We disinfect patient rooms and theatres for hospitals. Today staff wheel in lamp carts and wait outside.
We want a pulsed-xenon ultraviolet disinfection robot that drives itself from room to room and treats them empty.

1. Volume: 150 a year. It is a middle-priced product for its class.
2. Treatment: pulses of at least 170 J (electrical), 2.5 a second; peak irradiance of at least 100 mW/cm² at 1 m. While flashing, the lamp's middle is at least 1.3 m above the floor.
3. Height: below 1.4 m when driving, so that staff see over it, and below 2 m when flashing. Changing over takes 30 s at most.
4. Room: passes a 600 mm gap between beds and turns on the spot within a 750 mm circle.
5. Mass: 130 kg at most.
6. Floors: vinyl, with dips of 8 mm and ramps of 1:12. At least 0.7 m/s.
7. Supply: 48 V; 2 hours on a charge at 850 W. Our docks give 48 V at 15 A through two level contacts 118 and 142 mm above the floor, with an infrared beacon at 172 mm. It can also charge from a cord.
8. People: no flash with anyone in the room, even after one cut lead or dead sensor. It obeys our radio door sensors and hand-held stops.
9. Moving parts: a finger in the way stops them at 50 N or less.
10. Stability: braked, it withstands the 150 N push of IEC 60601-1 without tipping.
11. Breakdown: one person can roll a dead robot away with 50 N.
12. Cleaning: wiped daily with disinfectant, at 10 to 35 °C. A cup of water spilt on top reaches neither lamp nor electrics.
13. Staff use a touch display and a stop button while standing.
14. Service: one technician changes lamp or battery on site with hand tools.

The designer's answer:

**What the brief fixes**

1. **Load cases.** I budget 115 kg, or 1,128 N. A 1:12 ramp asks 1,128 × 0.083 = 94 N, plus about 25 N of rolling drag (estimate). The pulse supply must deliver 170 J × 2.5 = 425 J/s. The battery must hold 850 W × 2 h = 1,700 Wh.

**Low on the road, high at work**

2. **The lamp rises.** The lamp head needs 281 mm above the lamp's middle for reflector, splash shields and dome. A fixed mast at the 1.3 m limit would stand 1.58 m tall, over the 1.4 m allowed. So the mast has a 480 mm stroke: 1,268 mm stowed, 1,748 mm raised, lamp at 1,467 mm.

3. **A screw, not a belt.** The moving mast weighs about 7.8 kg, and a belt would drop it when power fails. A Tr16 × 4 screw has a lead angle of 5.2° and locks itself at friction above about 0.09. For 150 N it needs 150 × 4 / (2π × 0.37) = 258 N mm; the 50 W gearmotor gives 50 / 39.3 = 1.27 N m at 375 rpm. That speed lifts at 25 mm/s, so the mast rises in 19 s. Going down it creeps at 8 mm/s for the last 80 mm, so lowering takes 400 / 25 + 80 / 8 = 26 s. An angular contact pair takes the thrust.

4. **Guiding the mast.** The nut lifts 105 mm behind the mast: 77 N × 0.105 = 8.1 N m. Two ball bushings 70 mm long carry this on 16 mm shafts, with at least 58 N at each end. Raised, the dome's rim stands 590 mm above the carriage, so a sleeve on the column enters an acetal guide with 0.15 mm of play a side.

**Keeping the drive wheels on the floor**

5. **Sprung wheels amid four casters.** At the foot of a 1:12 ramp the robot's middle can hang up to 178 × tan 2.38° = 7.4 mm clear. Rigid wheels would lose drive there. Each wheel therefore moves 10 mm down and 14 mm up.

6. **A straight slide, not an arm.** On a 100 mm trailing arm, 8 N m of motor torque would shift 80 N on or off the tyre. A vertical size 15 profile rail avoids that. The spring gives (112 − 84) × 5 = 140 N; with the wheel's own weight the tyre carries about 184 N.

7. **Torque and grip.** Two hub motors give 2 × 8 / 0.085 = 188 N, against 119 N on the ramp. Over an 8 mm dip the two tyres carry about 2 × (184 − 40) = 288 N, so the ramp then needs a friction of 0.41. At 540°/s the 170 mm wheels run at 0.8 m/s. If half the robot's weight lands on one wheel, the 16 mm axle sees 564 N × 34.5 mm = 19.5 N m, about 52 MPa across its 14 mm flats.

**Seeing all round**

8. **Lidar in a 25 mm slot between base and body.** On top it would be in the dome's way; at the front it would be blind behind. Four posts and the cable trunk hide about 23° of the circle. A 150 N push at 1.1 m loads a pair of posts, 180 mm from the next, with about 680 N, which is light for M6 screws.

9. **Frame.** The base is two 5 mm steel plates joined by 25 mm square bars; the body has a 10 mm aluminium floor and four aluminium uprights. Dowels place the bars. Battery and pulse supply sit low.

**Power and pulses**

10. **Energy.** A 48 V, 40 Ah lithium iron phosphate pack holds 1,920 Wh. The capacitor stores ½ × 100 µF × (2 kV)² = 200 J, and a 600 J/s charger refills it three times a second. A steel box shields the pulse unit, and a normally closed relay empties the capacitor.

11. **Lamp head.** The U-shaped lamp stands in a quartz tube on sponge cushions. If all 600 W became heat, a 40 K rise would need 600 / (1.2 × 1,005 × 40) = 0.0124 m³/s. Through the cap's twelve 14 mm holes that is 6.7 m/s, from a 120 mm fan under the carriage.

12. **Water.** The perforated dome lets air out and water in. A cowl and a drip shield lead water to a 0.6 mm gap at the rim, away from the quartz, and into a drained stainless well. The mast guide is the well's upstand.

**When someone is in the way**

13. **Closed safety loops.** Four 120° radars, the radio receiver and the stop button feed a safety relay as normally closed loops, so a cut lead stops the lamp. Sensing edges at the collar and under the mast's opening trip at 15 N. Power-off brakes hold the robot. A reserve battery (0.8 Ah at 1 A, about 45 minutes) frees them while a button is held.

**Making 150 a year**

- Plates, decks and brackets: laser cut and bent where needed, so each has one gauge and plain bends.
- Bars: sawn and drilled. Round mast parts and housings: turned.
- Reflector, shields, dome and well: spun, so all are round.
- Base panels and skirts: flat ABS bent hot, so they curve one way only and need no mould.
- Body shells and collar: vacuum formed ABS, with faces that leave the tool.
- Sensor surrounds and pod chin: printed resin, as they are small and intricate.
- Cover lugs: 28 a robot, 4,200 a year; one shape repays a small injection mould.
- Bought: hub motors with brakes, casters, rails, lift screw, bushings, gearmotor, battery, converters, pulse units, lamp, quartz, sensors, computer and touch screen.

**Cables**

- Two looms hang under the base top, clear of springs and tyres.
- Leads cross the slot at the left rear through grommets.
- A drag chain carries five leads to the mast: lamp, trigger, lamp sensors, fan and earth.

**Assembly and service**

1. Bottom plate: dowels, battery tray, pillars, casters, wheel slides, electrics.
2. Press the base top down on the springs and screw it. Slide in the battery from behind; fit its bar and the charging block.
3. Add the body frame, lift deck, pulse unit and carriage with column.
4. Fit the top deck and collar. The raised mast centres the guide before the well's screws are tightened.
5. Build the lamp head upward and finish with the dome.
6. Screw the lugs to the frame and bond the covers to them in place, so every hole meets its thread. Magnetic strips and ovals hide the screws.

**Check against the brief**

- 1, volume: the processes suit 150 a year. Cost: not costed, so a middle price isn't shown; the parts must be priced before release.
- 2, pulses: met, 200 J at 3 a second. Lamp height: met, 1,467 mm. Irradiance and lamp cooling: to be tested.
- 3: met, 1,268 and 1,748 mm, 19 s up and 26 s down.
- 4: met, 508 mm wide; the screen pod's corners sweep about 640 mm.
- 5: met, about 115 to 120 kg from the model's volumes, the listed weights and an estimate for screws and leads.
- 6, speed: met, 0.8 m/s forward; backward it is held to 0.3 m/s, from which the drop sensors can stop it. Dips: met on the level, 8 mm against 10 mm of droop; missed right at a ramp's foot, where 7.4 + 8 = 15.4 mm is needed, so the slides' droop must grow. Ramp: motor force is enough; grip on wet vinyl is to be tested.
- 7, running time: met by a new pack, 1,920 Wh at 48 V, about 2.3 h; once it has lost 12% it falls short of 2 h, so a larger one must be chosen. Charging: contacts and beacon at the dock's heights, and a cord socket. But such a pack takes about 54 V or more to fill, and the model has no step-up charger: one must be added, unless the buyer confirms that the docks really give that much.
- 8: loops as required; radar cover to be tested. The radio receiver must match the buyer's door sensors and hand-held stops, whose type is still to be asked.
- 9: the edges trip at 15 N; stopping within their overtravel (4 mm under the mast's opening) is to be tested.
- 10: **missed.** The casters carry 1,128 − 2 × 184 = 760 N. With their wheels swung inward, 134 mm from the middle, two lift at 760 × 0.134 / 1.1 = 93 N, pushed 1.1 m up with the weight central, and a little sooner as built; higher up, less is enough. Sideways it starts to rock at about 54 N, before the drive wheels' stops help. A label can't cure this: before release the caster base and the body over it must grow until the robot withstands the 150 N wherever the standard applies it, and meets items 4 to 6. Whether a base that wide still passes the 600 mm gap must be checked first.
- 11: about 25 N estimated; to be tested.
- 12: the covers are painted; disinfectant, temperature range and the spill are to be tested.
- 13: met, a 45° screen centred 1,154 mm up in front, and a stop button 1,140 mm up at the collar's rear.
- 14: to be tested. The battery is a 20 kg lift, and the lamp lies under dome, cowl, shield, reflector and ring.

The lift has no hand release, so a finger caught as the power fails or the stop button is pressed would stay caught. Before release its screw must be made to turn by hand from outside, without power, and the way in must keep water out. The model has none of these changes yet: it still has the narrow base and body, 10 mm of droop and the 40 Ah pack, and its lift lacks the hand release.

Still to mend: the thrust bearings' outer rings are clamped without a fitted shim, and need one; two drag-chain screws have a short grip, and need a thicker bracket and longer screws; the dome's hole mouths stay square under the paint, and need breaking. One trade-off I accept: several pieces lack the lead-ins that robot assembly would want.

design.py (build123d, millimetres) builds the pieces and their assembly, and ends with product, the parts list, where each made piece names the folder of its shop programs. Its other words: bodies: what moves as one, the first standing still; joins: how the copies of a body hold; joints: a tree, each at 0 in the pose drawn; stops: copies that meet at the end of a range; couples: gears, screws, belts and cables; rolls: how it runs on the floor; springs: their two ends; cables: drawn only; order: each copy with the way it comes from, and how far; show: about six seconds of the product at work; along: threaded on before the wire is fixed; yearly: how many are made in a year; spec: the ratings, loads, sizes and flows of such a product; drives: what moves each axis; tools: tool points with their payload; unit: two parts of one bought reducer or screw. Part 1 of 5:

FILE: design.py
"""Pulsed-xenon UV disinfection robot, mast raised. The screen faces +x; the drive axle lies along y."""
import math
from collections import namedtuple
from functools import cache

from build123d import *


# ---- Base covers
SKIN_R, WALL, SEAM, BOND = 253, 3, 0.6, 0.05  # outer radius of all white covers, their wall, gap at a seam, glue line
INNER_R = SKIN_R - WALL
SKIRT_Z, BASE_TOP = 48, 283
BASE_H = BASE_TOP - SKIRT_Z
SEAM_ANGLE = 58
SEAMS = [SEAM_ANGLE, 180 - SEAM_ANGLE, 180 + SEAM_ANGLE, -SEAM_ANGLE]
SKIRT_T, SKIRT_LOW, SKIRT_RISE = 1, 18, 37
OVAL_W, OVAL_H, OVAL_Z = 28, 150, 181
SONAR_W, SONAR_H, SONAR_Z, SONAR_ANGLE, SONAR_CAN, SONAR_PITCH = 52, 27, 211, 40, 16, 26
INSET_W, INSET_H, INSET_RUN = 206, 47, 112
CAMERA_Z, CAMERA_L, CAMERA_W, LENSES = 265, 80, 20, (-29, 0, 25)
CAMERA_X = 243.5
DOCK_W, DOCK_H, DOCK_X = 100, 50, (-252, -222)  # charging block
CONTACT_L, CONTACT_W, CONTACT_T, CONTACT_SINK, CONTACT_PLAY, CONTACT_ROWS, CONTACT_PITCH = 80, 10, 10, 7, 0.6, (13, 37), 40
CONTACT_POST, POST_WAY_D, CONICAL_T = 30, 9, 1  # a brass post passes freely through the block, so that the current's joints clamp metal only
BEACON_W, BEACON_H, BEACON_UP = 36, 20, 17
PORT_ANGLE, PORT_Z, PORT_D = 16, 235, 22  # socket and isolator, 22 mm panel holes
LUG_H, LUG_REACH, LUG_STAGGER, LUG_LEDGE = 22, 42, 12.5, 5.5  # the ledge bears the edge of an oval cover or a strip
BASE_LUGS, BODY_LUGS = (OVAL_Z - 34, OVAL_Z + 34), (350, 680, 1012)

# ---- Chassis
PLATE_Z, PLATE_T, PLATE_R = 100, 5, 247
PLATE_TOP = PLATE_Z + PLATE_T
LID_Z, SLOT_H = 277, 25
FLOOR_Z = LID_Z + PLATE_T + SLOT_H
FLOOR_R, FLOOR_T, FLOOR_LIP = INNER_R - 0.5, 10, 5  # the shells hide all of the body's floor but its lip
BODY_Z, FLOOR_TOP = FLOOR_Z + FLOOR_LIP, FLOOR_Z + FLOOR_T
BAR, BAR_FACE = 25, 240  # square pillars and uprights
BAR_R = BAR_FACE - BAR / 2
DOWEL_D, DOWEL_L, DOWEL_AT = 3, 10, 8  # two under each square bar place and clock it
SOCKET_DEPTH, DOWEL_PLAY = 7, 0.2  # the drilled sockets of pillars and uprights take the scatter of two jigs
DOWEL_FIT, DOWEL_SLOT = 0.03, 1  # a rail post aims its wheel: one socket is reamed, the other is a slot of that width and so much longer
POST_D, POSTS = 20, [(0, 165), (0, -165)]
REAR_POST_D, REAR_POSTS = 12, [(-180, 105), (-180, -105)]
LIDAR_X, LIDAR_D = 80, 44
LIDAR_BODY, LIDAR_DROP, LIDAR_EAR, LIDAR_SCREW = 56, 41, 46, 20
GROMMET_D, MOTOR_WAY, TRUNK_WAY = 28, (61, 0), (-150, 142)  # cable holes; the trunk runs beside the battery
HOSE_HOLE, HOSE_WAY, DRAIN_AT = 10, (-180, 148), (-131, 131)  # the well drains to the floor
CLIP_REACH, CLIP_T, HUB_CLIP, HUB_LEAD_WAY = 7.5, 2, (14, 56), (20, 85)  # P-clips, and the notch for a hub motor's lead
LOOM_D, LOOM_Y, LOOM_CLIPS = 20, 184, (-45, 45)  # a loom hangs under the base top on each side, clear of spring and tyre
CLINCH_HOLE = 5.4  # for an M4 self-clinching nut
SPONGE_T, SPONGE_FITTED = 3, 2  # closed-cell silicone sponge, squeezed by a third
THIN_T, DECK_T = 2, 3  # sheet gauges

# ---- Wheels and suspension
TRACK, WHEEL_D, WHEEL_W, RIM_D, HUB_D = 400, 170, 45, 141, 113
AXLE_Z = WHEEL_D / 2
WHEEL_WAY_Y, TYRE_CORNER = (TRACK + WHEEL_W) / 2 + 3.5, 12  # the bottom plate runs on outside each tyre, and bears a drop sensor there
AXLE_D, AXLE_FLATS = 16, 14  # hub motor shaft
BRAKE_D, BRAKE_L = 94, 18.5  # on the hub motor's inner side
SLIDE_Y, DROOP, BUMP = 148, 10, 14  # each wheel slides straight up and down, so that its torque neither loads nor unloads it
CARRIER_L, CARRIER_W, CARRIER_TOP = 45, 35, 185
RAIL_W, RAIL_L, RAIL_Z, RAIL_HOLES = 15, 120, 106, (30, 90)  # size 15 profile rail, tapped from below
RUNNER_L, RUNNER_W, RUNNER_H, RUNNER_PITCH, RUNNER_Z = 61, 34, 28, 26, 150  # its runner block
RAIL_X = -CARRIER_L / 2 - RUNNER_H
STOP_PIN_D, STOP_PIN_L, STOP_PIN_IN, STOP_X, BUMPER_H = 8, 40, 18, 36, 8  # the pin lands on a rubber stop at full droop
STOP_PIN_Z = PLATE_TOP + BUMPER_H + DROOP + STOP_PIN_D / 2
CLAMP_T, CLAMP_PITCH, CLAMP_GAP = 12, 30, 0.5
SPRING_D, SPRING_WIRE, SPRING_FITTED, SPRING_FREE, SPRING_COILS = 32, 3.2, 84, 112, 9  # 5 N/mm: 139 N as fitted, 184 N under the tyre; the castors keep two thirds of the weight
SEAT_T, SEAT_H, SPIGOT_D = 3, 17, 24
SPRING_Z = CARRIER_TOP + SEAT_T
SPIGOT_L = SPRING_Z + SPRING_FITTED - CARRIER_TOP - SEAT_H - BUMP - BUMPER_H
CASTER_X, CASTER_Y, CASTER_D, CASTER_W = 156, 100, 75, 56
CASTER_TRAIL, CASTER_HOLES, CASTER_PLATE_T, CASTER_WASHER_T = 22, 45, 3, 0.7  # the washer keeps the screw's tip below what stands on the plate
CASTERS = {"front left": (CASTER_X, CASTER_Y), "front right": (CASTER_X, -CASTER_Y), "rear left": (-CASTER_X, CASTER_Y), "rear right": (-CASTER_X, -CASTER_Y)}
CASTER_TURN = {name: round(math.degrees(math.atan2(y, x))) - 90 for name, (x, y) in CASTERS.items()}

# ---- Battery and electrics
BATTERY_X, BATTERY_W, BATTERY_H = (-190, 40), 250, 160  # it slides out behind once the rear panel, the charging block and its bar are off
TRAY_H, TRAY_PLAY, TRAY_LIP, TRAY_TAB, TAB_SCREW = 35, 1, 220, 22, 142  # the lip stops the pack in front, and a bar across two tabs presses it home
BAR_UP, BAR_X = (9, TRAY_H), BATTERY_X[0] - SPONGE_FITTED
BATTERY_SCREWS = [(x, side * y) for x, y in ((-80, 45), (22, 95)) for side in (1, -1)]
BATTERY_BUFFERS = [(x, y) for x in (-150, 0) for y in (-70, 70)]
SHELF_H, SHELF_X, SHELF_W, SHELF_R = 70, (78, 215), 312, 236
SHELF_Z = PLATE_TOP + SHELF_H
SHELF_POSTS = [(x, side * y) for x, y in ((108, 146), (203, 96)) for side in (1, -1)]
PULSE_TRAY_W, PULSE_Z = 330, FLOOR_TOP + PLATE_T  # the pulse unit slides out to the left on its tray
PULSE_SCREWS = [(x, side * (PULSE_TRAY_W / 2 - 10)) for x in (-60, 172) for side in (1, -1)]
BOX_X, BOX_W, BOX_H, BOX_FOOT, BOX_FAN_X = (-58, 170), 290, 152, 20, 75  # shield of the pulse unit
BOX_SCREWS = [(x, y) for x in (BOX_X[0] - 12, BOX_X[1] + 12) for y in (-110, 110)]
BOX_WAYS = [(BOX_X[0], 100), (BOX_X[1], 95)]  # supply in, lamp leads out
BOX_WAY_UP, BOX_EARTH_AT = 116, (-40, 118)
TERMINAL_T, CARRIAGE_EARTH, CAP_EARTH = 0.8, (66, -44), (55, 202.5)  # the bond from the pulse box to the carriage and on to the cap (radius, angle)
FAN, FAN_T, FAN_PITCH, GRILLE_T = 120, 38, 105, 1.6  # 120 mm fan
FAN_SCREWS = [(x * FAN_PITCH / 2, y * FAN_PITCH / 2) for x in (-1, 1) for y in (-1, 1)]
BOARD_L, BOARD_W, BOARD_T, BOARD_AT, BOARD_UP = 120, 80, 1.6, (90, -115), 10
BOARD_HOLES = [(x * (BOARD_L / 2 - 5), y * (BOARD_W / 2 - 5)) for x in (-1, 0, 1) for y in (-1, 1)]
BOARD_PLUGS = {"supply": (-40, -32), "bus": (-20, -32), "safety": (20, -32), "box fan": (40, -32), "lift motor": (-52, -12), "encoder": (-52, 12),
               "lower limit": (-42, 32), "upper limit": (-28, 32), "lamp sensors": (14, 32), "light ring": (28, 32), "dump relay": (42, 32),
               "charger": (52, -18), "trigger": (52, 2), "lamp fan": (52, 20)}  # keyed sockets, no two alike

# ---- Body
BODY_TOP = 1046
BODY_H = BODY_TOP - BODY_Z
FLAT_Y, FLAT_Z, SCOOP_ANGLE, SCOOP_R, SCOOP_BLEND = 222, (403, 971), 35, 65, 50
VENT_COUNT, VENT_PITCH, VENT_W, VENT_Z, VENT_TOP, VENT_R = 37, 6.7, 3, 948, 1021, 148
STRIP_W, STRIP_EDGE = 18, 1
RING_R, RING_Z, RING_H = 249.7, 1040, 41
DECK_Z, DECK_L, DECK_W, DECK_TAB, DECK_BOLTS = 487, 380, 330, (40, 46), (18, 36)  # lift deck
DECK_TOP, DECK_WAYS = DECK_Z + DECK_T, [(-170, 40), (-110, -110)]
DRIVER_HOLE = 12  # over the pulse tray's rear screws
TOP_Z, TOP_R, MAST_WAY_D, TOP_WAY = 1067, 246, 146, DECK_WAYS[0]  # top deck
TOP_TOP = TOP_Z + PLATE_T
SIDE_X, SIDE_Y = -95, 195  # the side uprights stand behind the pulse unit's way out
UPRIGHTS = {0: (BAR_R, 0), 90: (SIDE_X, SIDE_Y), 180: (-BAR_R, 0), 270: (SIDE_X, -SIDE_Y)}  # by the way that each faces
UPRIGHT_L = TOP_Z - FLOOR_TOP
CLIP_LEVELS, CLIP_X, GUIDE_DROP = (600, 735), 6.5, 20  # what holds the rising leads
MOTOR_HOLE_D = 45  # the lift motor is lowered into it to come off the screw

# ---- Collar
COLLAR_Z, COLLAR_KNEE, COLLAR_H, COLLAR_TOP_R, COLLAR_HOLE_R, COLLAR_EDGE = 1071, 26, 122, 227, 214, 5
POD_W, POD_X, NOSE_X, POD_BLEND, CHIN_R = 200, 224, 302, 28, 42
DRAFT = 1
CHIN_X, CHIN_TOP, CHIN_EYE, CHIN_LOOK, CHIN_SCREW = NOSE_X - CHIN_R, 39, 19, 17, (253.5, 89)
SCREEN_W, SCREEN_H, SCREEN_CORNER, SCREEN_BEVEL = 157, 89, 2.5, 1  # window round the 154 x 86 active area of a 7 inch panel
STOP_UP, RELEASE_TURN, POD_BLOCK = 69, 16, 12  # the brakes' release button sits beside the stop button
SCREEN_T, SCREEN_BLOCK, SCREEN_CLAMP = 10, (60, 10), (20, 89)  # a bracket behind the screen is screwed to two bonded blocks
RIM_T, RIM_H, EDGE_R, EDGE_LEAD = 8, 10, 204.5, (211.5, 170)  # the hoop that the well is screwed to, and the sensing edge inside it
WELL_R, WELL_T, WELL_CORNER, WELL_FLANGE, WELL_POST, WELL_PCD = 205, 1.5, 3, COLLAR_HOLE_R + RIM_T, 50, 380
WELL_Z = TOP_TOP + WELL_POST
WELL_H = COLLAR_Z + COLLAR_H - WALL - BOND - RIM_H - WELL_Z
GUIDE_D, GUIDE_H, GUIDE_PCD, GUIDE_PLAY = 194, 12, 174, 0.3  # steadies the raised mast, and keeps liquid in the well
GUIDE_LAND, SEAL_T, SEAL_FITTED, SEAL_ROOM = 182, 2, 1.6, 1  # the guide seats on its land, and squeezes its gasket by a fifth in a rebate outside it
THROAT_D, THROAT_EDGE = 145, 9  # bore and section of the sensing edge under the mast's opening

# ---- Lift
STROKE = 480
SCREW_X, SCREW_D, LEAD = -105, 16, 4  # Tr16 x 4
SHAFT_D, SHAFTS = 16, [(-50, 100), (-50, -100)]
SHAFT_PILOT, SHAFT_PILOT_L, WASHER_T = 12, 2.5, 3  # each end stands in a reamed hole
CARRIAGE_Z, CARRIAGE_T, CARRIAGE_R, CARRIAGE_NOSE, CARRIAGE_BORE = 1030, 15, 84, 90, 100
CARRIAGE_TOP = CARRIAGE_Z + CARRIAGE_T
BUSHING_D, FLANGE_D, FLANGE_PCD = 28, 48, 38  # LMF16LUU bushings and the lift nut
HOUSING_D, HOUSING_H, HOUSING_PCD, HOUSING_PILOT = 64, 26, 54, 44
THRUST_BEARING, TOP_BEARING, SHIM_T = (10, 26, 8), (10, 26, 8), 1  # 7000 and 6000: bore, outside, width; the screw's root is 11.5
THRUST_Z = DECK_TOP + HOUSING_H - 2 * THRUST_BEARING[2]
LANTERN_H, LANTERN_FLOOR, MOTOR_PILOT, MOTOR_PCD = 42, 5, 25, 35  # face of a 42 mm planetary gearmotor
MOTOR_Z = DECK_Z - LANTERN_H
STEADY_D, STEADY_H, STEADY_PCD, STEADY_PILOT, STEADY_FLOAT = 54, 12, 42, 30, 1.5  # its bearing floats lengthwise
STEADY_Z = TOP_TOP + STEADY_H - TOP_BEARING[2]
LIMIT_AT, LIMIT_L, TOP_LIMIT_L, LIMIT_GAP = (-85, -52), 70, 40, 2.5  # set by their nuts
BUFFER_T, TOP_BUFFER_T = 10, 15  # each 1 mm beyond the stroke
CHAIN_Z, CHAIN_SCREW, CHAIN_T, CHAIN_FLOOR, CHAIN_W = 845, 5.5, 18, 3, 38  # fixed end of the drag chain
CHAIN_UP, BRACKET_SCREW = 52, 26  # its moving end stands so far over the carriage, so that the loop (R51) stays 20 above the deck

# ---- Mast
COLUMN_D, SLEEVE_D, SLEEVE_FIT = 127, 139, 0.1
COLUMN_BORE = 120
FOOT_H, FOOT_FLOOR, FOOT_PCD, FOOT_ROW, FOOT_SINK, AIR_D = 30, 12, 115, 21, 6, 94
COLUMN_Z = CARRIAGE_TOP + FOOT_FLOOR
LEAD_WAY_D, LEAD_WAY_Z = 22, 1104
JOURNAL_D, JOURNAL_Z, JOURNAL_H = 143, 1119, 20  # the sleeve that stands in the guide when the mast is up
BAND_Z, BAND_H, BAND_WEB, BAND_GROOVES, GROOVE_W, GROOVE_DEPTH = 1244, 44, (15, 18), (16, 30.5), 0.9, 0.6
BAND_ROUND = 2
BAND_ROWS = [(7, 8, 0), (25.5, 4, 0), (38, 4, 45)]  # height, screws, first angle
CAP_Z, CAP_H, CAP_SOCKET, CAP_ROW = 1359, 16, 9, 4.5
CAP_TOP = CAP_Z + CAP_H
CAP_AIR, SOCKET_PCD, SOCKET_HOLE = (12, 79, 14), 60, 50  # air holes: number, pitch circle, diameter
GUARD_D, GUARD_WALL = 108, 3
GUARD_SPIGOT = GUARD_D - 2 * GUARD_WALL - 1  # 0.5 of room all round the quartz
ROD_D, ROD_L, ROD_PCD = 6, 234.5, 116
GUARD_L = ROD_L - 2 * SPONGE_FITTED
LAMP_D, LAMP_PITCH, LAMP_TOP, LAMP_TURN = 9, 21, 1559, 45
LAMP_SINK, SOCKET_H = 38, 50  # the lamp's metal bases lie 28 below the trigger wire
LAMP_Z = CAP_Z + CAP_SOCKET - LAMP_SINK
CROWN_Z, CROWN_D, CROWN_H, CROWN_PCD = CAP_TOP + ROD_L, 136, 9, 122  # the upper ring
REFLECTOR_Z = CROWN_Z + CROWN_H
FACING_T, FACING_BORE = 1, 110  # the bright ring under it
REFLECTOR_T, REFLECTOR_RISE, REFLECTOR_PLAY = 1.5, 16.5, 0.6  # the play takes the scatter of two spun rims, and drains the dome
REFLECTOR_KNEE, REFLECTOR_H, REFLECTOR_LEAN = 29, 38, 5  # its rim leans in under the drip shield's lip
# What comes through the dome's holes falls on the cowl or the drip shield, and runs out between the two rims; the air leaves under the cowl
SHIELD_T, SHIELD_POST, COWL_POST, POST_STUD, SEALING_T = 0.8, 60, 25, 6, 0.5
SHIELD_FLAT_R, SHIELD_NECK, SHIELD_FALL, SHIELD_LIP, SHIELD_GAP = 69, (4, 12), 10, 5, 1.5
COWL_R, COWL_DROP = 92, 18
SHIELD_Z = REFLECTOR_Z + REFLECTOR_T + SHIELD_POST
COWL_Z = SHIELD_Z + SHIELD_T + COWL_POST
DOME_Z, DOME_R, DOME_H, DOME_SPHERE, DOME_T, DOME_SHOULDER = 1635, 200, 113, 410, 1.5, 12
DOME_SCREW_UP, DOME_SCREW_TURN = 9, -30
DOME_EYE = 4  # centre hole for the spinning lathe's tailstock
PORE_D, PORE_PITCH, PORE_FIELD = 3, 10, 172

# Boxed electrical units, each held by two M4 screws through its ears: length, width, height, place, turn
Unit = namedtuple("Unit", "l w h x y z turn")
UNITS = {
    "Wheel driver": Unit(150, 97, 31, 128, -30, PLATE_TOP, 90),
    "24 V converter": Unit(74, 74, 32, 128, 97, PLATE_TOP, 0),
    "Contactor": Unit(40, 40, 55, 208, 44, PLATE_TOP, 90),
    "Fuse block": Unit(60, 34, 30, 208, -40, PLATE_TOP, 90),
    "Computer": Unit(140, 110, 45, 138, -42, SHELF_Z + THIN_T, 90),
    "12 V converter": Unit(74, 74, 32, 132, 88, SHELF_Z + THIN_T, 0),
    "Capacitor charger": Unit(180, 115, 145, 60, -80, PULSE_Z, 0),
    "Pulse capacitor": Unit(180, 76, 140, 60, 22, PULSE_Z, 0),
    "Pulse inductor": Unit(70, 60, 75, 112, 102, PULSE_Z, 0),
    "Dump relay": Unit(70, 50, 55, 2, 102, PULSE_Z, 0),
    "Safety relay": Unit(90, 45, 40, 90, 125, DECK_TOP, 0),
    "Speaker": Unit(56, 50, 24, 0, -175, TOP_TOP, 0),
    "Remote stop": Unit(60, 40, 25, 140, 62, DECK_TOP, 0),
    "Charge relay": Unit(60, 34, 40, -126, 151, PLATE_TOP, 0),
    "Brake reserve": Unit(64, 48, 52, 0, 104, DECK_TOP, 90),
}
EAR_L, EAR_T = 12, 4
CLIFFS, CLIFF_SCREW = {**dict.fromkeys((0, 48, -48, 180, 132, -132), 230), 90: 236, -90: 236}, 18  # drop sensors by angle and radius; the last two stand outside the tyres
RADAR_R, RADAR_ANGLES, RADAR_L, RADAR_W, RADAR_H = 222, (135, 45, -45, -135), 36, 16, 50  # they hang behind the plastic shells, and see 120 degrees each

# The harness: each lead's two ends, diameter, sheath and corners, and the corners of its length on a moving body. Between clips it is tied to bars and plates
Lead = namedtuple("Lead", "start end d finish corners body beyond", defaults=(None, ()))
SHEATH, SIGNAL, RED, YELLOW, EARTH, HIGH_VOLTS = "black rubber", "#4a4d50 rubber", "#b3261e rubber", "#d9b310 rubber", "#7fae1c rubber", "#e8721c rubber"
DARK_NYLON, CLEAR_HOSE = "#1c1c1c plastic", "#cfd8d4 plastic"
BEND, SOCKET_WALL, SOCKET_L = 3, 1.5, 12  # bends in diameters; the keyed plugs of the boxed units
LEADS = [
    Lead("Battery", "Isolator", 6, RED, [(-198, -46, 162), (-198, 24, 162), (-206, 24, 202), (-206, -14, 202), (-218, -62, 184), (-218, -62, 213)]),  # battery plus
    Lead("Isolator", "Fuse block", 6, RED, [(-232, -66, 213), (-232, -66, 146), (-196, -134, 146), (-140, -160, 240), (-80, -187, 262), (80, -187, 262), (94, -170, 158), (150, -160, 158), (201, -84, 160), (214, -60, 160), (214, -60, 140)]),  # switched plus
    Lead("Battery", "Fuse block", 6, SHEATH, [(-198, -80, 162), (-198, -132, 162), (-140, -152, 244), (-80, -180, 262), (72, -180, 262), (72, -166, 160), (150, -140, 160), (200, -60, 160), (200, -60, 140)]),  # battery minus
    Lead("Fuse block", "Contactor", 7, SHEATH, [(218, -6, 124), (218, 20, 124)]),  # 48 V to the contactor
    Lead("Wheel driver", "Hub stator", 7, SHEATH, [(104, 6, 140), (104, 6, 162), (58, 6, 162), (58, 6, 68), (-1, 24, 93), (-1, 66, 93)],
         "left carrier", [(0, 122, 85), (0, 129.5, 85)]),  # left hub motor
    Lead("Wheel driver", "Hub stator", 7, SHEATH, [(104, -6, 140), (104, -6, 162), (58, -6, 162), (58, -6, 68), (-1, -24, 93), (-1, -66, 93)],
         "right carrier", [(0, -122, 85), (0, -129.5, 85)]),  # right hub motor
    Lead("Wheel driver", "Hub brake", 3, SHEATH, [(88, 18, 140), (88, 18, 152), (66, 7, 152), (66, 7, 80), (30, 34, 88), (4.5, 40, 92), (4.5, 66, 92)],
         "left carrier", [(34, 128, 76), (34, 166, 76)]),  # left brake
    Lead("Wheel driver", "Hub brake", 3, SHEATH, [(88, -18, 140), (88, -18, 153), (66, -7, 152), (66, -7, 80), (30, -34, 88), (4.5, -40, 92), (4.5, -66, 92)],
         "right carrier", [(34, -128, 76), (34, -166, 76)]),  # right brake
    Lead("Contactor", "Supply plug", 7, SHEATH, [(184, 52, 150), (66, 52, 150), (66, 120, 170), (90, 179.5, 262), (-64, 179.5, 262), (-112, 148, 240), (-143, 139, 240), (-143, 139, 350), (-94, 103, 362), (-94, 103, 404)]),  # 48 V to the capacitor charger
    Lead("Contactor", "Wheel driver", 7, SHEATH, [(184, 36, 154), (176, 36, 154), (152, 36, 163), (120, 36, 163), (120, 36, 140)]),  # 48 V to the wheel driver
    Lead("Fuse block", "24 V converter", 5, SHEATH, [(214, -42, 140), (214, -42, 158), (150, 76, 166), (150, 76, 142)]),  # 48 V to the 24 V converter
    Lead("Fuse block", "12 V converter", 5, SHEATH, [(200, -42, 140), (200, -42, 166), (232, 24, 166), (232, 36, 232), (156, 110, 232), (156, 110, 214)]),  # 48 V to the 12 V converter
    Lead("12 V converter", "Computer", 5, SHEATH, [(156, 64, 214), (156, 64, 242), (156, 10, 242), (156, 10, 226)]),  # 12 V to the computer
    Lead("Charge socket", "Charge relay", 6, SHEATH, [(-224, 64, 224), (-224, 64, 160), (-200, 128, 176), (-170, 136, 176), (-132, 143, 176), (-132, 143, 149)]),  # charging socket and its pilot contact
    Lead("Contact terminal", "Charge relay", 4, RED, [(-212.9, 12, 142), (-212.9, 40, 142), (-204, 126, 156), (-176, 138, 164), (-148, 142, 164), (-148, 142, 149)]),  # charging contact, plus
    Lead("Contact terminal", "Charge relay", 4, SHEATH, [(-212.9, 12, 118), (-212.9, 40, 118), (-210, 110, 146), (-186, 130, 160), (-164, 132, 168), (-148, 159, 168), (-148, 159, 149)]),  # charging contact, minus
    Lead("Charge relay", "Battery", 6, SHEATH, [(-118, 159, 149), (-118, 159, 198), (-198, 130, 198), (-198, 80, 198)]),  # charging current
    Lead("24 V converter", "IO board", 6, SHEATH, [(106, 120, 142), (106, 120, 162), (90, 172, 162), (90, 186.5, 260.5), (-70, 186.5, 260), (-115, 164, 244), (-146, 148, 245), (-145, 148, 348), (-163, 38, 455), (-164, 38, 520), (-150, -140, 520), (50, -190, 530), (50, -147, 530), (50, -147, 498.6)]),  # 24 V to the IO board
    Lead("Computer", "Screen", 6, SIGNAL, [(140, 10, 226), (140, 10, 256), (140, 140, 256), (84, 190, 266.5), (-74, 190, 266.5), (-135, 162, 232), (-154, 148, 232), (-154.5, 148, 345), (-171.5, 32, 455), (-171, 32, 1100), (-156, -112, 1100), (236, -40, 1092), (236, -40, 1127), (253.8, -40, 1144.8)]),  # screen
    Lead("Computer", "Depth camera", 4, SIGNAL, [(128, 10, 226), (128, 10, 246), (128, 136, 264), (76, 186, 272), (-72, 186, 272), (-110, 157, 245), (-159.5, 140, 245), (-158, 140, 345), (-178, 38, 455), (-178, 38, 1099), (-130, 100, 1108), (120, 100, 1092), (194, 20, 1090), (194, -20, 1090), (244.5, -20, 1090), (255.6, -20, 1093.4)]),  # pod camera
    Lead("Computer", "IO board", 4, SIGNAL, [(118, 10, 226), (118, 10, 266), (118, 134, 270), (70, 181, 272.5), (-70, 181, 272.5), (-116, 129, 256), (-152, 135, 256), (-152, 135, 345), (-165.5, 35, 452), (-180, 44, 509), (-190, 52, 530.5), (-176, -140, 510), (70, -186, 526), (70, -147, 526), (70, -147, 498.6)]),  # RS-485 to the IO board
    Lead("Contactor", "Safety relay", 4, SHEATH, [(220, 44, 164), (220, 44, 190), (176, 40, 232), (112, 64, 240), (100, 140, 262), (66, 177, 268.5), (-66, 177, 268.5), (-108, 136, 232), (-152, 138, 226), (-150.5, 141, 352), (-169, 47, 456), (-169, 47, 508), (-130, 144, 508), (20, 144, 508), (20, 140, 550), (54, 138, 550), (54, 138, 534)]),  # contactor coil
    Lead("Computer", "Charge relay", 4, SIGNAL, [(168, 20, 226), (168, 20, 266), (150, 130, 268), (78, 184, 266), (-67, 184, 268.5), (-104, 159, 218), (-104, 159, 149)]),  # charge relay's coil and senses
    Lead("Computer", "Battery", 3, SIGNAL, [(98, -116, 204), (98, -140, 204), (98, -160, 268), (70, -179, 269), (-76, -179, 269), (-198, -130, 250), (-198, -130, 225), (-198, -108, 225)]),  # CAN to the battery's gauge
    Lead("Computer", "Wheel driver", 4, SIGNAL, [(172, -116, 200), (172, -166, 200), (156, -170, 124), (156, -110, 124)]),  # CAN to the wheel driver
    Lead("Computer", "Depth camera", 4, SIGNAL, [(172, -20, 226), (172, -20, 264), (223.5, -20, 264)]),  # base camera
    Lead("Computer", "Lidar", 4, SIGNAL, [(140, -20, 226), (140, -20, 256), (108, -20, 256)]),  # lidar
    Lead("Computer", "Sonar", 3, SIGNAL, [(198, -90, 190), (208, -90, 190), (208, -110, 190), (181, -152, 190), (181, -152, 207)]),  # right sonar
    Lead("Computer", "Sonar", 3, SIGNAL, [(198, 0, 188), (236, 0, 188), (236, 0, 207)]),  # middle sonar
    Lead("Computer", "Sonar", 3, SIGNAL, [(198, 16, 190), (208, 16, 190), (208, 60, 190), (190, 76, 188), (181, 152, 188), (181, 152, 207)]),  # left sonar
    Lead("Computer", "Sonar", 3, SIGNAL, [(118, -116, 204), (118, -146, 204), (112, -164, 270), (76, -189, 269), (-80, -189, 269), (-204, -126, 266), (-213, -20, 260), (-220, 0, 179), (-236, 0, 194), (-236, 0, 207)]),  # rear sonar
    Lead("Computer", "Dock beacon", 3, SIGNAL, [(108, -116, 204), (108, -144, 204), (104, -162, 270), (72, -184, 272), (-78, -184, 272), (-198, -126, 271), (-210, -10, 271), (-211, -10, 174), (-224, -10, 174)]),  # docking receiver
    Lead("Computer", "Drop sensor", 3, SHEATH, [(79, 0, 200), (63, 0, 200), (63, 0, 80), (92, 10, 92), (104, 50, 94), (112, 133.5, 92), (143.5, 168.3, 92)]),  # 12 V to the drop sensors
    Lead("Wheel driver", "Drop sensor", 3, SIGNAL, [(88, -30, 140), (88, -30, 152), (69, -1, 148), (69, -1, 88), (104, -50, 94), (112, -133.5, 92), (143.5, -168.3, 92)]),  # front drop sensors
    Lead("Drop sensor", "Drop sensor", 3, SIGNAL, [(152.4, -160.2, 92), (144, -151, 92), (160, -138, 92), (192, -134, 92), (208, -6, 92), (221, -6, 92)]),  # from the right one to the middle
    Lead("Drop sensor", "Drop sensor", 3, SIGNAL, [(221, 6, 92), (208, 6, 92), (192, 134, 92), (160, 138, 92), (144, 151, 92), (152.4, 160.2, 92)]),  # and on to the left
    Lead("Wheel driver", "Drop sensor", 3, SIGNAL, [(88, 30, 140), (88, 30, 150), (52, 22, 150), (52, 0, 130), (52, 0, 86), (-100, 0, 94), (-112, -133.5, 92), (-143.5, -168.3, 92)]),  # rear drop sensors
    Lead("Drop sensor", "Drop sensor", 3, SIGNAL, [(-152.4, -160.2, 92), (-144, -151, 92), (-160, -138, 92), (-192, -134, 92), (-208, -6, 92), (-221, -6, 92)]),  # from the right one to the middle
    Lead("Drop sensor", "Drop sensor", 3, SIGNAL, [(-221, 6, 92), (-208, 6, 92), (-192, 134, 92), (-160, 138, 92), (-144, 151, 92), (-152.4, 160.2, 92)]),  # and on to the left
    *[Lead("Drop sensor", "Drop sensor", 3, SIGNAL, [(i * x, j * y, z) for x, y, z in ((145, 178.9, 87), (112, 208.6, 87), (92, 226, 96), (56, 237, 96), (36, 236, 88), (12, 236, 88))])
      for i in (1, -1) for j in (1, -1)],  # from each corner on to the one outside the tyre, tied under the plate
    Lead("Supply socket", "Capacitor charger", 4, RED, [(-38, 97, 442), (50, 97, 442), (50, 76, 404), (-48, 76, 404), (-48, -46, 404), (-34, -46, 404)]),  # 48 V inside the pulse box; the leads from its sockets are long enough to set the box down beside the tray
    Lead("Supply socket", "Capacitor charger", 4, SHEATH, [(-38, 103, 442), (58, 103, 442), (58, 76, 396), (-48, 76, 396), (-48, -58, 396), (-34, -58, 396)]),  # its return
    Lead("Supply socket", "Capacitor charger", 4, SIGNAL, [(-38, 96, 434), (40, 96, 434), (40, 76, 412), (-48, 76, 412), (-48, -34, 412), (-34, -34, 412)]),  # charger control inside the pulse box
    Lead("Supply socket", "Dump relay", 3, SHEATH, [(-38, 103, 434), (-20, 103, 434), (10, 128, 434), (66, 128, 434), (66, 128, 394), (-20, 120, 394), (-20, 120, 381)]),  # dump relay coil inside the pulse box
    Lead("Capacitor charger", "Pulse capacitor", 5, HIGH_VOLTS, [(-34, -60, 430), (-50, -60, 430), (-50, 36, 430), (-34, 36, 430)]),  # 2 kV to the capacitor
    Lead("Pulse capacitor", "Pulse inductor", 7, HIGH_VOLTS, [(80, 64, 426), (80, 102, 426), (80, 102, 402)]),  # capacitor to the inductor
    Lead("Pulse capacitor", "Dump relay", 5, HIGH_VOLTS, [(2, 64, 420), (2, 110, 420), (2, 110, 381)]),  # capacitor to the dump relay
    Lead("Pulse inductor", "Lamp outlet", 7, HIGH_VOLTS, [(143, 120, 402), (143, 120, 462), (20, 124, 462), (20, 78, 462), (90, 78, 462), (116, 95, 438), (150, 95, 438)]),  # inductor to the lamp outlet
    Lead("Lamp plug", "Lamp socket", 7, HIGH_VOLTS, [(206, 61, 438), (206, 34, 438), (223, 24, 540), (223, 17.2, 570), (223, 17.2, 755), (204, 56, 800), (204, 56, 880), (204, 12, 880), (204, 12, 827)],
         "mast", [(104, 12, 1064), (104, 12, 1080), (102, 4, 1104), (24, 4, 1104), (24, 4, 1140), (-36, -6, 1180), (34, 24, 1232), (16, 16, 1270), (16, 16, 1318)]),  # lamp, both poles
    Lead("IO board", "Trigger coil", 5, SHEATH, [(142, -113, 498.6), (142, -113, 532), (218, -60, 550), (218, -22, 579), (218, -22, 755), (203, -47, 789), (204, -48, 884), (204, -4, 884), (204, -4, 827)],
         "mast", [(104, -4, 1064), (104, -4, 1101), (10, -4, 1101), (10, -4, 1140), (-30, -34, 1180), (30, -24, 1220), (4, -4, 1250), (4, -4, 1278)]),  # 24 V and the firing signal to the trigger
    Lead("IO board", "Lamp socket", 4, SIGNAL, [(104, -83, 498.6), (104, -83, 524), (200, -48, 540), (223, -22, 575), (223, -22, 756), (204, -37, 792), (204, -38, 872), (204, -11, 872), (204, -11, 827)],
         "mast", [(104, -11, 1064), (104, -11, 1107), (84, -3, 1107), (36, -3, 1107), (36, -20, 1150), (-10, -46, 1195), (40, -30, 1250), (16, -16, 1280), (16, -16, 1318)]),
    Lead("IO board", "Fan frame", 3, SHEATH, [(142, -95, 498.6), (142, -95, 520), (210, -34, 540), (218, -17, 580), (221, -19.5, 757), (186, -29, 780), (186, -24, 866), (186, 6, 866), (204, 6, 866), (204, 6, 827)],
         "mast", [(104, 6, 1064), (104, 6, 1088), (122, 6, 1088), (122, 6, 1040), (122, 45, 1010), (60, 45, 1010)]),  # lamp fan
    Lead("Earth terminal", "Earth terminal", 3, EARTH, [(172.1, -40, 452), (172.1, -40, 468), (224, -40, 478), (224, -28, 545), (222.5, -17, 575), (222.5, -17, 766), (206, -55, 792), (204, -55, 890), (204, 1.5, 890), (204, 1.5, 827)],
         "mast", [(104, 1.5, 1064), (104, 1.5, 1088), (122, 1.5, 1088), (122, 1.5, 1050), (110, -45, 1047.1), (78, -45, 1047.1)]),  # earth of the carriage
    Lead("Earth terminal", "Earth terminal", 3, EARTH, [], "mast", [(78, -42, 1047.1), (92, -42, 1047.1), (92, -24, 1054), (80, -14, 1056), (80, -14, 1094), (72, 1.5, 1097.5), (46, 1.5, 1097.5), (36, 30, 1097.5), (30, 34, 1150), (-40, 30, 1230), (-30, -23.8, 1290), (-29, -23.9, 1365.9), (-38.9, -22.6, 1365.9)]),  # and of the lamp head
    Lead("Trigger coil", "Trigger wire", 3, HIGH_VOLTS, [], "mast", [(-2, 2, 1278), (-2, 2, 1266), (-14.85, 14.85, 1266), (-14.85, 14.85, 1393), (4, 10.8, 1393)]),  # 15 kV trigger pulse, in a 20 kV silicone lead
    Lead("Trigger wire", "Trigger wire", 1, HIGH_VOLTS, [], "mast", [(4, 10.8, 1388.2), (-10.8, -4, 1388.2)]),  # on to the other leg
    Lead("IO board", "Safety relay", 6, SHEATH, [(110, -147, 498.6), (110, -147, 530), (86, -66, 530), (86, -20, 498), (86, 40, 498), (86, 84, 554), (100, 112, 554), (100, 112, 534)]),  # safety relay's supply and outputs
    Lead("Remote stop", "Safety relay", 4, YELLOW, [(150, 70, 519), (150, 70, 550), (122, 114, 550), (122, 114, 534)]),  # door sensor and hand-held stop
    Lead("Safety relay", "Stop button", 5, YELLOW, [(68, 138, 534), (68, 138, 558), (20, 152, 558), (-150, 152, 558), (-164, 44, 558), (-164, 44, 1098), (-225, 0, 1100), (-225, 0, 1124.2)]),  # stop button, both channels
    Lead("Safety relay", "Sensing edge", 3, YELLOW, [(82, 138, 534), (82, 138, 566), (30, 158, 566), (-156, 158, 566), (-176, 45, 566), (-176, 45, 1094), (-208.3, 36.7, 1094), (-208.3, 36.7, 1180)]),  # sensing edge
    Lead("Safety relay", "Throat edge", 3, YELLOW, [(110, 138, 534), (110, 138, 580), (42, 170, 580), (-146, 168, 580), (-174, 48.5, 584), (-174, 48.5, 1117.5), (-78.5, 22, 1117.5)]),  # throat edge
    Lead("Wheel driver", "Brake reserve", 4, SHEATH, [(104, 30, 140), (104, 30, 162), (59, 68, 162), (60, 120, 200), (78, 193, 254), (-68, 193, 254), (-150, 146, 212), (-147.5, 138.5, 252), (-148, 130, 350), (-164, 30, 450), (-173, 43, 520), (-130, 130, 520), (-28, 130, 520)]),  # 48 V to the reserve, and its 24 V back to the brakes
    Lead("Brake reserve", "Release button", 3, SHEATH, [(-28, 120, 532), (-140, 120, 532), (-172, 45, 560), (-172, 43, 1090), (-216.2, -62, 1090), (-216.2, -62, 1124.2)]),  # release button
    Lead("Safety relay", "Radar", 4, YELLOW, [(96, 138, 534), (96, 138, 572), (36, 164, 572), (-150, 164, 572), (-169, 48, 572), (-169, 48, 1020), (-160, 110, 1053), (-146, 133, 1053), (-155, 142, 1053)]),  # radar loop
    Lead("Radar", "Radar", 4, YELLOW, [(-142, 155, 1053), (-134, 147, 1053), (134, 147, 1053), (142, 155, 1053)]),  # rear left to front left
    Lead("Radar", "Radar", 4, YELLOW, [(155, 142, 1053), (147, 134, 1053), (147, -134, 1053), (155, -142, 1053)]),  # on to front right
    Lead("Radar", "Radar", 4, YELLOW, [(142, -155, 1053), (134, -147, 1053), (-134, -147, 1053), (-142, -155, 1053)]),  # on to rear right
    Lead("IO board", "Lift motor", 5, SHEATH, [(38, -127, 498.6), (38, -127, 526), (-104, -142, 526), (-105, -110, 526), (-105, -110, 352), (-105, -21, 352)]),  # lift motor
    Lead("IO board", "Lift motor", 4, SIGNAL, [(38, -103, 498.6), (38, -103, 536), (0, -134, 536), (-110, -134, 536), (-111, -103, 536), (-111, -103, 460), (-111, -100, 332), (-105, -60, 332), (-105, -19, 332)]),  # lift encoder
    Lead("IO board", "Supply plug", 4, SIGNAL, [(142, -133, 498.6), (142, -133, 542), (-110, -152, 530), (-110, -117, 530), (-110, -117, 448), (-140, -30, 372), (-140, 30, 372), (-97, 96, 372), (-97, 96, 404)]),  # charger control
    Lead("IO board", "Supply plug", 3, SHEATH, [(132, -83, 498.6), (132, -83, 518), (120, -136, 518), (-116, -146, 512), (-116, -111, 512), (-116, -111, 448), (-134, -30, 380), (-134, 30, 380), (-91, 96, 380), (-91, 96, 404)]),  # dump relay coil
    Lead("IO board", "Limit switch", 4, SIGNAL, [(48, -83, 498.6), (48, -83, 524), (16, -83, 524), (10, -130, 496), (-70, -130, 496), (-76, -110, 520), (-104, -104, 520), (-104, -104, 460), (-85, -52, 460), (-85, -52, 477.5)]),  # lower limit
    Lead("IO board", "Top limit switch", 4, SIGNAL, [(62, -83, 498.6), (62, -83, 542), (40, -140, 542), (-146, -140, 542), (-164, 35, 542), (-164, 35, 1106), (-130, -52, 1106), (-85, -52, 1106), (-85, -52, 1087.5)]),  # upper limit
    Lead("IO board", "LED strip", 3, SHEATH, [(118, -83, 498.6), (118, -83, 548), (60, -146, 548), (-142, -146, 548), (-161, 40, 548), (-160, 40, 1000), (-161, 72, 1060), (-230, 72, 1060)]),  # light ring
    Lead("IO board", "Fan frame", 3, SHEATH, [(130, -147, 498.6), (130, -147, 524), (180, -147, 524), (180, -147, 480), (120, -147, 480), (120, 172, 480), (120, 172, 458)]),  # box fan
    Lead("Screen", "Speaker", 2, RED, [(253.8, -56, 1144.8), (236, -56, 1127), (236, -56, 1100), (106, -186, 1087), (32, -186, 1087)]),  # speaker, plus
    Lead("Screen", "Speaker", 2, SHEATH, [(253.8, -62, 1144.8), (236, -62, 1127), (236, -62, 1100), (106, -192, 1087), (32, -192, 1087)]),  # speaker, minus
    Lead("Drain nipple", "Bottom plate", 8, CLEAR_HOSE, [(-131, 131, 1099.5), (-131, 131, 980), (-180, 148, 860), (-180, 148, 90)]),  # drain hose of the well
    Lead("Chain end", "Chain end", CHAIN_T, DARK_NYLON, [(206, 0, 827), (206, 0, 823)], "mast", [(102, 0, 1060), (102, 0, 1064)]),
]

PITCH = {3: 0.5, 4: 0.7, 5: 0.8, 6: 1, 8: 1.25, 10: 1, 12: 1}
CLEAR = {3: 3.4, 4: 4.5, 5: 5.5, 6: 6.6, 8: 9, 12: 13}
SUNK_HEAD = {3: 6.72, 4: 8.96, 6: 13.44}  # ISO 10642
SUNK_EXTRA = 0.28  # a countersink is this much wider than its head
EDGE, ROD_EDGE = 0.5, 0.2  # lead-in chamfer of turned pieces
EDGE_BREAK = 0.4  # on the cut edges that a hand meets

LOW = (Align.CENTER, Align.CENTER, Align.MIN)
HIGH = (Align.CENTER, Align.CENTER, Align.MAX)
CUT = Mode.SUBTRACT
FLIP = Rot(180, 0, 0)


# ---- Places: the z axis of each points out of the face that it lies on
def polar(r, angle):
    return r * math.cos(math.radians(angle)), r * math.sin(math.radians(angle))


def circle_of(count, pcd, first=0, centre=(0, 0)):
    return [(centre[0] + x, centre[1] + y) for x, y in (polar(pcd / 2, first + 360 * k / count) for k in range(count))]


def above(spots, z):
    return [Pos(x, y, z) for x, y in spots]


def below(spots, z):
    return [Pos(x, y, z) * FLIP for x, y in spots]


def radial(angle, r, z, aside=0):
    return Rot(0, 0, angle) * Pos(r, aside, z) * Rot(0, 90, 0)


def row_of(count, d, z, first=0):
    return [radial(first + 360 * k / count, d / 2, z) for k in range(count)]


def unit_place(name):
    unit = UNITS[name]
    return Pos(unit.x, unit.y, unit.z) * Rot(0, 0, unit.turn)


def ear_spots(z):
    """Screw holes of all units that stand at height z."""
    return [spot for unit in UNITS.values() if unit.z == z for spot in circle_of(2, unit.l + EAR_L, unit.turn, (unit.x, unit.y))]


PILLAR_SPOTS = [polar(BAR_R, angle) for angle in SEAMS]
UPRIGHT_SPOTS = list(UPRIGHTS.values())
WELL_SCREWS = circle_of(8, WELL_PCD, 22.5)
HUB_CLIPS = [(HUB_CLIP[0], side * HUB_CLIP[1]) for side in (1, -1)]
CASTER_SPOTS = [(x + i * CASTER_HOLES / 2, y + j * CASTER_HOLES / 2) for x, y in CASTERS.values() for i in (-1, 1) for j in (-1, 1)]
RAIL_POSTS = [(RAIL_X - BAR / 2, side * SLIDE_Y) for side in (1, -1)]
DOWELS = [(DOWEL_AT, DOWEL_AT), (-DOWEL_AT, -DOWEL_AT)]
dowel_spots = lambda bars: [spot for centre, angle in bars for spot in circle_of(2, 2 * math.hypot(*DOWELS[0]), angle + 45, centre)]
BASE_DOWELS, BODY_DOWELS = dowel_spots([*zip(PILLAR_SPOTS, SEAMS), *zip(RAIL_POSTS, (0, 0))]), dowel_spots(zip(UPRIGHT_SPOTS, UPRIGHTS))
RUNNER_HOLES = [(i * RUNNER_PITCH / 2, j * RUNNER_PITCH / 2) for i in (-1, 1) for j in (-1, 1)]
LOOM_SPOTS = [(x, side * (LOOM_Y + LOOM_D / 2 + CLIP_REACH)) for side in (1, -1) for x in LOOM_CLIPS]
SPRING_SPOTS = [(0, SLIDE_Y), (0, -SLIDE_Y)]
LIDAR_EARS = [(LIDAR_X, LIDAR_EAR), (LIDAR_X, -LIDAR_EAR)]
DOCK_SPOTS = [(DOCK_X[1] - 9, 38), (DOCK_X[1] - 9, -38)]
BEACON_SPOTS = [(DOCK_X[1] - 11, 25), (DOCK_X[1] - 11, -25)]
CLIFF_SPOTS = [spot for angle, r in CLIFFS.items() for spot in circle_of(2, 2 * CLIFF_SCREW, angle + 90, polar(r, angle))]
RADAR_SPOTS = [spot for angle in RADAR_ANGLES for spot in circle_of(2, RADAR_L + EAR_L, angle + 90, polar(RADAR_R, angle))]
GUIDE_SPOTS, RIM_SPOTS = circle_of(6, GUIDE_PCD, 30), circle_of(8, 2 * COLLAR_HOLE_R + RIM_T, 22.5)
SCREEN_SPOTS = [(i * SCREEN_CLAMP[0], j * SCREEN_CLAMP[1]) for i in (-1, 1) for j in (-1, 1)]
BOARD_SPOTS = [(BOARD_AT[0] + x, BOARD_AT[1] + y) for x, y in BOARD_HOLES]
HOUSING_SPOTS, MOTOR_SPOTS, STEADY_SPOTS = circle_of(4, HOUSING_PCD, 45), circle_of(4, MOTOR_PCD), circle_of(3, STEADY_PCD, 60)
BUSHING_SPOTS = [spot for shaft in SHAFTS for spot in circle_of(4, FLANGE_PCD, 45, shaft)]
NUT_SPOTS = circle_of(6, FLANGE_PCD, 30, (SCREW_X, 0))

FOOT_SPOTS, ROD_SPOTS, CROWN_SPOTS = circle_of(6, FOOT_PCD), circle_of(4, ROD_PCD), circle_of(4, CROWN_PCD, 45)
SHIELD_SPOTS = circle_of(4, CROWN_PCD, 22.5)
SOCKET_SPOTS = circle_of(2, SOCKET_PCD, LAMP_TURN + 90)
CHIN_SPOTS = [(CHIN_SCREW[0], side * CHIN_SCREW[1]) for side in (1, -1)]
CLAMP_SPOTS = [(-CLAMP_PITCH / 2, 0), (CLAMP_PITCH / 2, 0)]
on_screw = lambda spots: [(SCREW_X + x, y) for x, y in spots]
lug_heights = lambda levels: [z + side * LUG_STAGGER for z in levels for side in (-1, 1)]

COLLAR_TAPER = (SKIN_R - COLLAR_TOP_R) / (COLLAR_H - COLLAR_KNEE)
STOP_PLACE = radial(180, COLLAR_TOP_R + (COLLAR_H - STOP_UP) * COLLAR_TAPER, STOP_UP) * Rot(0, -math.degrees(math.atan(COLLAR_TAPER)), 0)
RELEASE_PLACE = Rot(0, 0, RELEASE_TURN) * STOP_PLACE
SCREEN_PLACE = Pos((POD_X + NOSE_X) / 2, 0, COLLAR_H - (NOSE_X - POD_X) / 2) * Rot(0, 45, 0)
CHIN_PLACE = Pos(CHIN_X, 0, CHIN_R) * Rot(0, 180 - CHIN_LOOK, 0)
CHIN_CAMERA = CHIN_PLACE * Pos(0, 0, CHIN_R - 7.5)
BASE_CAMERA = radial(0, CAMERA_X, 0)
CAMERA_ENDS = [Pos(0, side * CAMERA_L / 2, -CAMERA_W / 2) * Rot(-90 * side, 0, 0) for side in (1, -1)]
BOX_FAN = Pos(BOX_FAN_X, BOX_W / 2, BOX_H / 2) * Rot(-90, 0, 0)
BOX_EARTH = Pos(BOX_X[1], *BOX_EARTH_AT) * Rot(0, 90, 0) * Rot(0, 0, 180)
BOX_NUTS = [BOX_FAN * Pos(x, y) for x, y in FAN_SCREWS] + [BOX_EARTH]
BOX_WAY_PLACES = [Pos(x, y, BOX_WAY_UP) * Rot(0, turn, 0) for (x, y), turn in zip(BOX_WAYS, (-90, 90))]
CONTACT_PLACES = [Pos(DOCK_X[0] + CONTACT_SINK, 0, z) * Rot(0, -90, 0) for z in CONTACT_ROWS]
CONTACT_SPOTS = [(0, -CONTACT_PITCH / 2), (0, CONTACT_PITCH / 2)]
CONTACT_SCREWS = [radial(0, DOCK_X[1], z, y) for z in CONTACT_ROWS for _, y in CONTACT_SPOTS]
POST_WAYS = [radial(0, DOCK_X[1], z) for z in CONTACT_ROWS]
tab_places = lambda x: [radial(180, -x, sum(BAR_UP) / 2, side * TAB_SCREW) for side in (1, -1)]
nose_places = lambda x: [radial(0, x, CARRIAGE_T / 2, side * BRACKET_SCREW) for side in (1, -1)]
AXLE_SEAT_Z = AXLE_Z - AXLE_FLATS / 2 + CLAMP_GAP
REFLECTOR_R = DOME_R - DOME_T - REFLECTOR_PLAY

# ---- Drilled holes of each piece, in its own coordinates. Kinds: plain, reamed, tapped (through), blind (tapped), socket (blind, drilled for a dowel), close socket (the same, reamed), sunk (countersunk)
Drilled = namedtuple("Drilled", "kind d depth places")
DOWEL_SOCKETS = Drilled("socket", DOWEL_D + DOWEL_PLAY, SOCKET_DEPTH, below(DOWELS, 0))
DRILLED = {
    "bottom_plate": [
        Drilled("tapped", 6, PLATE_T, above(CASTER_SPOTS, PLATE_T)), Drilled("reamed", DOWEL_D, PLATE_T, above(BASE_DOWELS, PLATE_T)),
        Drilled("tapped", 5, PLATE_T, above(SHELF_POSTS, PLATE_T)),
        Drilled("tapped", 4, PLATE_T, above(ear_spots(PLATE_TOP) + CLIFF_SPOTS + HUB_CLIPS + BATTERY_SCREWS, PLATE_T))],
    "base_top": [
        Drilled("sunk", 6, PLATE_T, above(PILLAR_SPOTS + RAIL_POSTS + SPRING_SPOTS, PLATE_T) + below(POSTS + REAR_POSTS, 0)), Drilled("tapped", 4, PLATE_T, above(LIDAR_EARS + LOOM_SPOTS, PLATE_T))],
    "body_floor": [
        Drilled("sunk", 6, FLOOR_T, below(UPRIGHT_SPOTS, 0) + above(POSTS + REAR_POSTS, FLOOR_T)), Drilled("tapped", 5, FLOOR_T, above(PULSE_SCREWS, FLOOR_T)),
        Drilled("reamed", DOWEL_D, FLOOR_T, above(BODY_DOWELS, FLOOR_T))],
    "battery_tray": [Drilled("sunk", 4, DECK_T, above(BATTERY_SCREWS, DECK_T)), Drilled("tapped", 5, DECK_T, tab_places(BAR_X))],
    "pulse_tray": [Drilled("tapped", 4, PLATE_T, above(ear_spots(PULSE_Z) + BOX_SCREWS, PLATE_T))],
    "pillar": [
        Drilled("blind", 8, 17, below([(0, 0)], 0)), Drilled("blind", 6, 14, above([(0, 0)], LID_Z - PLATE_TOP)),
        Drilled("blind", 4, 7, [radial(0, BAR / 2, z - PLATE_TOP) for z in lug_heights(BASE_LUGS)]), DOWEL_SOCKETS],
    "rail_post": [
        Drilled("blind", 8, 17, below([(0, 0)], 0)), Drilled("blind", 6, 14, above([(0, 0)], LID_Z - PLATE_TOP)),
        Drilled("plain", CLEAR[5], BAR, [radial(0, BAR / 2, RAIL_Z + z - PLATE_TOP) for z in RAIL_HOLES]),
        Drilled("close socket", DOWEL_D + DOWEL_FIT, SOCKET_DEPTH, below(DOWELS[:1], 0))],
    "upright": [
        Drilled("blind", 6, 14, below([(0, 0)], 0) + above([(0, 0)], UPRIGHT_L)), DOWEL_SOCKETS,
        Drilled("blind", 5, 10, [radial(180, BAR / 2, DECK_Z + z - FLOOR_TOP) for z in DECK_BOLTS]),
        Drilled("blind", 4, 9, [radial(0, BAR / 2, z - FLOOR_TOP) for z in lug_heights(BODY_LUGS)]
                + [radial(180, BAR / 2, CHAIN_Z - FLOOR_TOP, y) for y in (-CHAIN_SCREW, CHAIN_SCREW)]
                + [radial(90 * side, BAR / 2, z - FLOOR_TOP, -side * CLIP_X) for side in (1, -1) for z in CLIP_LEVELS])],
    "axle_clamp": [Drilled("plain", CLEAR[6], CLAMP_T, above(CLAMP_SPOTS, CLAMP_T))],
    "wheel_carrier": [
        Drilled("blind", 6, 15, below(CLAMP_SPOTS, AXLE_SEAT_Z)), Drilled("blind", 6, 14, above([(0, 0)], CARRIER_TOP)),
        Drilled("plain", CLEAR[4] + 0.3, CARRIER_L, [radial(0, CARRIER_L / 2, RUNNER_Z + z, y) for y, z in RUNNER_HOLES]),
        Drilled("reamed", STOP_PIN_D, CARRIER_L, [radial(0, CARRIER_L / 2, STOP_PIN_Z)])],
    "spring_seat": [Drilled("sunk", 6, SEAT_H, above([(0, 0)], SEAT_H))],
    "spring_post": [Drilled("blind", 6, 14, above([(0, 0)], LID_Z - SPRING_Z - SPRING_FITTED))],
    "slot_post": [Drilled("tapped", 6, SLOT_H, above([(0, 0)], SLOT_H))],
    "rear_post": [Drilled("tapped", 6, SLOT_H, above([(0, 0)], SLOT_H))],
    "shelf": [Drilled("plain", CLINCH_HOLE, THIN_T, above(ear_spots(SHELF_Z + THIN_T), THIN_T))],
    "charging_block": [
        Drilled("blind", 6, 18, below(DOCK_SPOTS, 0)), Drilled("blind", 4, 11, above(BEACON_SPOTS, DOCK_H)),
        Drilled("plain", CLEAR[4], DOCK_X[1] - DOCK_X[0] - CONTACT_SINK, CONTACT_SCREWS), Drilled("plain", POST_WAY_D, DOCK_X[1] - DOCK_X[0] - CONTACT_SINK, POST_WAYS)],
    "charging_contact": [Drilled("blind", 4, 6, below(CONTACT_SPOTS + [(0, 0)], 0))],
    "pulse_box": [Drilled("plain", CLINCH_HOLE, THIN_T, BOX_NUTS)],
    "lift_deck": [
        Drilled("plain", CLINCH_HOLE, DECK_T, above(ear_spots(DECK_TOP), DECK_T)), Drilled("plain", 4.2, DECK_T, above(BOARD_SPOTS, DECK_T)),
        Drilled("reamed", SHAFT_PILOT, DECK_T, above(SHAFTS, DECK_T))],
    "top_deck": [
        Drilled("tapped", 8, PLATE_T, above(WELL_SCREWS, PLATE_T)), Drilled("reamed", SHAFT_PILOT, PLATE_T, above(SHAFTS, PLATE_T)),
        Drilled("tapped", 4, PLATE_T, above(ear_spots(TOP_TOP) + on_screw(STEADY_SPOTS) + RADAR_SPOTS, PLATE_T))],
    "motor_lantern": [
        Drilled("blind", 5, 10, above(HOUSING_SPOTS, LANTERN_H)), Drilled("plain", CLEAR[4], LANTERN_FLOOR, below(MOTOR_SPOTS, 0)),
        Drilled("plain", 24, 14, row_of(2, HOUSING_D, 23))],
    "thrust_housing": [Drilled("plain", CLEAR[5], HOUSING_H, above(HOUSING_SPOTS, HOUSING_H))],
    "steady_housing": [Drilled("plain", CLEAR[4], STEADY_H, above(STEADY_SPOTS, STEADY_H))],
    "carriage": [
        Drilled("tapped", 4, CARRIAGE_T, above(BUSHING_SPOTS + FAN_SCREWS + [CARRIAGE_EARTH], CARRIAGE_T)), Drilled("tapped", 5, CARRIAGE_T, above(NUT_SPOTS, CARRIAGE_T)),
        Drilled("blind", 4, 9, nose_places(CARRIAGE_NOSE))],
    "chain_bracket": [Drilled("tapped", 4, DECK_T, [radial(0, DECK_T, CHAIN_UP, y) for y in (-CHAIN_SCREW, CHAIN_SCREW)])],
    "column_foot": [Drilled("tapped", 5, FOOT_FLOOR, below(FOOT_SPOTS, 0)), Drilled("sunk", 3, 6.5, row_of(4, SLEEVE_D, FOOT_ROW, 45))],
    "column": [
        Drilled("tapped", 3, 4, row_of(4, COLUMN_D, FOOT_ROW - FOOT_FLOOR, 45) + row_of(4, COLUMN_D, JOURNAL_Z + JOURNAL_H / 2 - COLUMN_Z, 45)
                + row_of(BAND_ROWS[0][1], COLUMN_D, BAND_Z + BAND_ROWS[0][0] - COLUMN_Z)),
        Drilled("plain", LEAD_WAY_D, 5, [radial(0, COLUMN_D / 2, LEAD_WAY_Z - COLUMN_Z)])],
    "band": [Drilled("sunk", 3, 6.5, [at for z, count, first in BAND_ROWS for at in row_of(count, SLEEVE_D, z, first)])],
    "guide_sleeve": [Drilled("sunk", 3, 8.5, row_of(4, JOURNAL_D, JOURNAL_H / 2, 45))],
    "mast_guide": [Drilled("tapped", 4, GUIDE_H, below(GUIDE_SPOTS, 0))],
    "lamp_tube": [Drilled("tapped", 3, 4, [at for z, count, first in BAND_ROWS[1:] + [(CAP_Z + CAP_ROW - BAND_Z, 4, 45)] for at in row_of(count, COLUMN_D, z - BAND_WEB[1], first)])],
    "column_cap": [
        Drilled("sunk", 3, 6.5, row_of(4, SLEEVE_D, CAP_ROW, 45)), Drilled("sunk", 3, CAP_H - CAP_SOCKET, below(ROD_SPOTS, CAP_SOCKET)),
        Drilled("plain", CLEAR[4], CAP_H - CAP_SOCKET, above(SOCKET_SPOTS, CAP_H)), Drilled("plain", CAP_AIR[2], CAP_H - CAP_SOCKET, above(circle_of(*CAP_AIR[:2]), CAP_H)),
        Drilled("tapped", 4, CAP_H - CAP_SOCKET, below([polar(*CAP_EARTH)], CAP_SOCKET))],
    "guard_rod": [Drilled("blind", 3, 11, below([(0, 0)], 0) + above([(0, 0)], ROD_L))],
    "upper_ring": [
        Drilled("sunk", 3, CROWN_H, above(ROD_SPOTS, CROWN_H)), Drilled("tapped", 3, CROWN_H, above(CROWN_SPOTS, CROWN_H)), Drilled("blind", 3, 5.5, above(SHIELD_SPOTS, CROWN_H))],
    "drip_shield": [Drilled("plain", CLEAR[3], SHIELD_T, above(SHIELD_SPOTS, SHIELD_T))],
    "cowl": [Drilled("plain", CLEAR[3], SHIELD_T, above(SHIELD_SPOTS, SHIELD_T))],
    "reflector": [Drilled("plain", CLEAR[3], REFLECTOR_T, above(CROWN_SPOTS + SHIELD_SPOTS, REFLECTOR_T)), Drilled("plain", 2.2, 2, row_of(4, 2 * REFLECTOR_R, DOME_Z + DOME_SCREW_UP - REFLECTOR_Z, DOME_SCREW_TURN))],
    "dome": [Drilled("plain", 3.2, 2, row_of(4, 2 * DOME_R, DOME_SCREW_UP, DOME_SCREW_TURN))],
    "dome_well": [
        Drilled("plain", CLEAR[8], WELL_T, above(WELL_SCREWS, WELL_T)), Drilled("plain", CLEAR[4], WELL_T, above(GUIDE_SPOTS, WELL_T) + above(RIM_SPOTS, WELL_H)),
        Drilled("plain", HOSE_HOLE + 0.2, WELL_T, above([DRAIN_AT], WELL_T)), Drilled("plain", 3.5, WELL_T, above([polar(*EDGE_LEAD)], WELL_H))],
    "collar_hoop": [Drilled("tapped", 4, RIM_H, below(RIM_SPOTS, 0))],
    "screen_block": [Drilled("tapped", 3, SCREEN_T, above([(x, 0) for x, y in SCREEN_SPOTS if y > 0], SCREEN_T))],
    "collar": [Drilled("plain", PORT_D + 0.5, 5, [STOP_PLACE, RELEASE_PLACE])],
    "pod_block": [Drilled("tapped", 3, POD_BLOCK, above([(0, 0)], POD_BLOCK))],
}

# ---- Half sections (radius, height) of the turned pieces; their outside corners get the lead-in chamfer
SLEEVE_R, SOCKET_R, GUIDE_R = SLEEVE_D / 2, (COLUMN_D + SLEEVE_FIT) / 2, (JOURNAL_D + GUIDE_PLAY) / 2
tube_section = lambda d, bore, length: [(bore / 2, 0), (d / 2, 0), (d / 2, length), (bore / 2, length)]
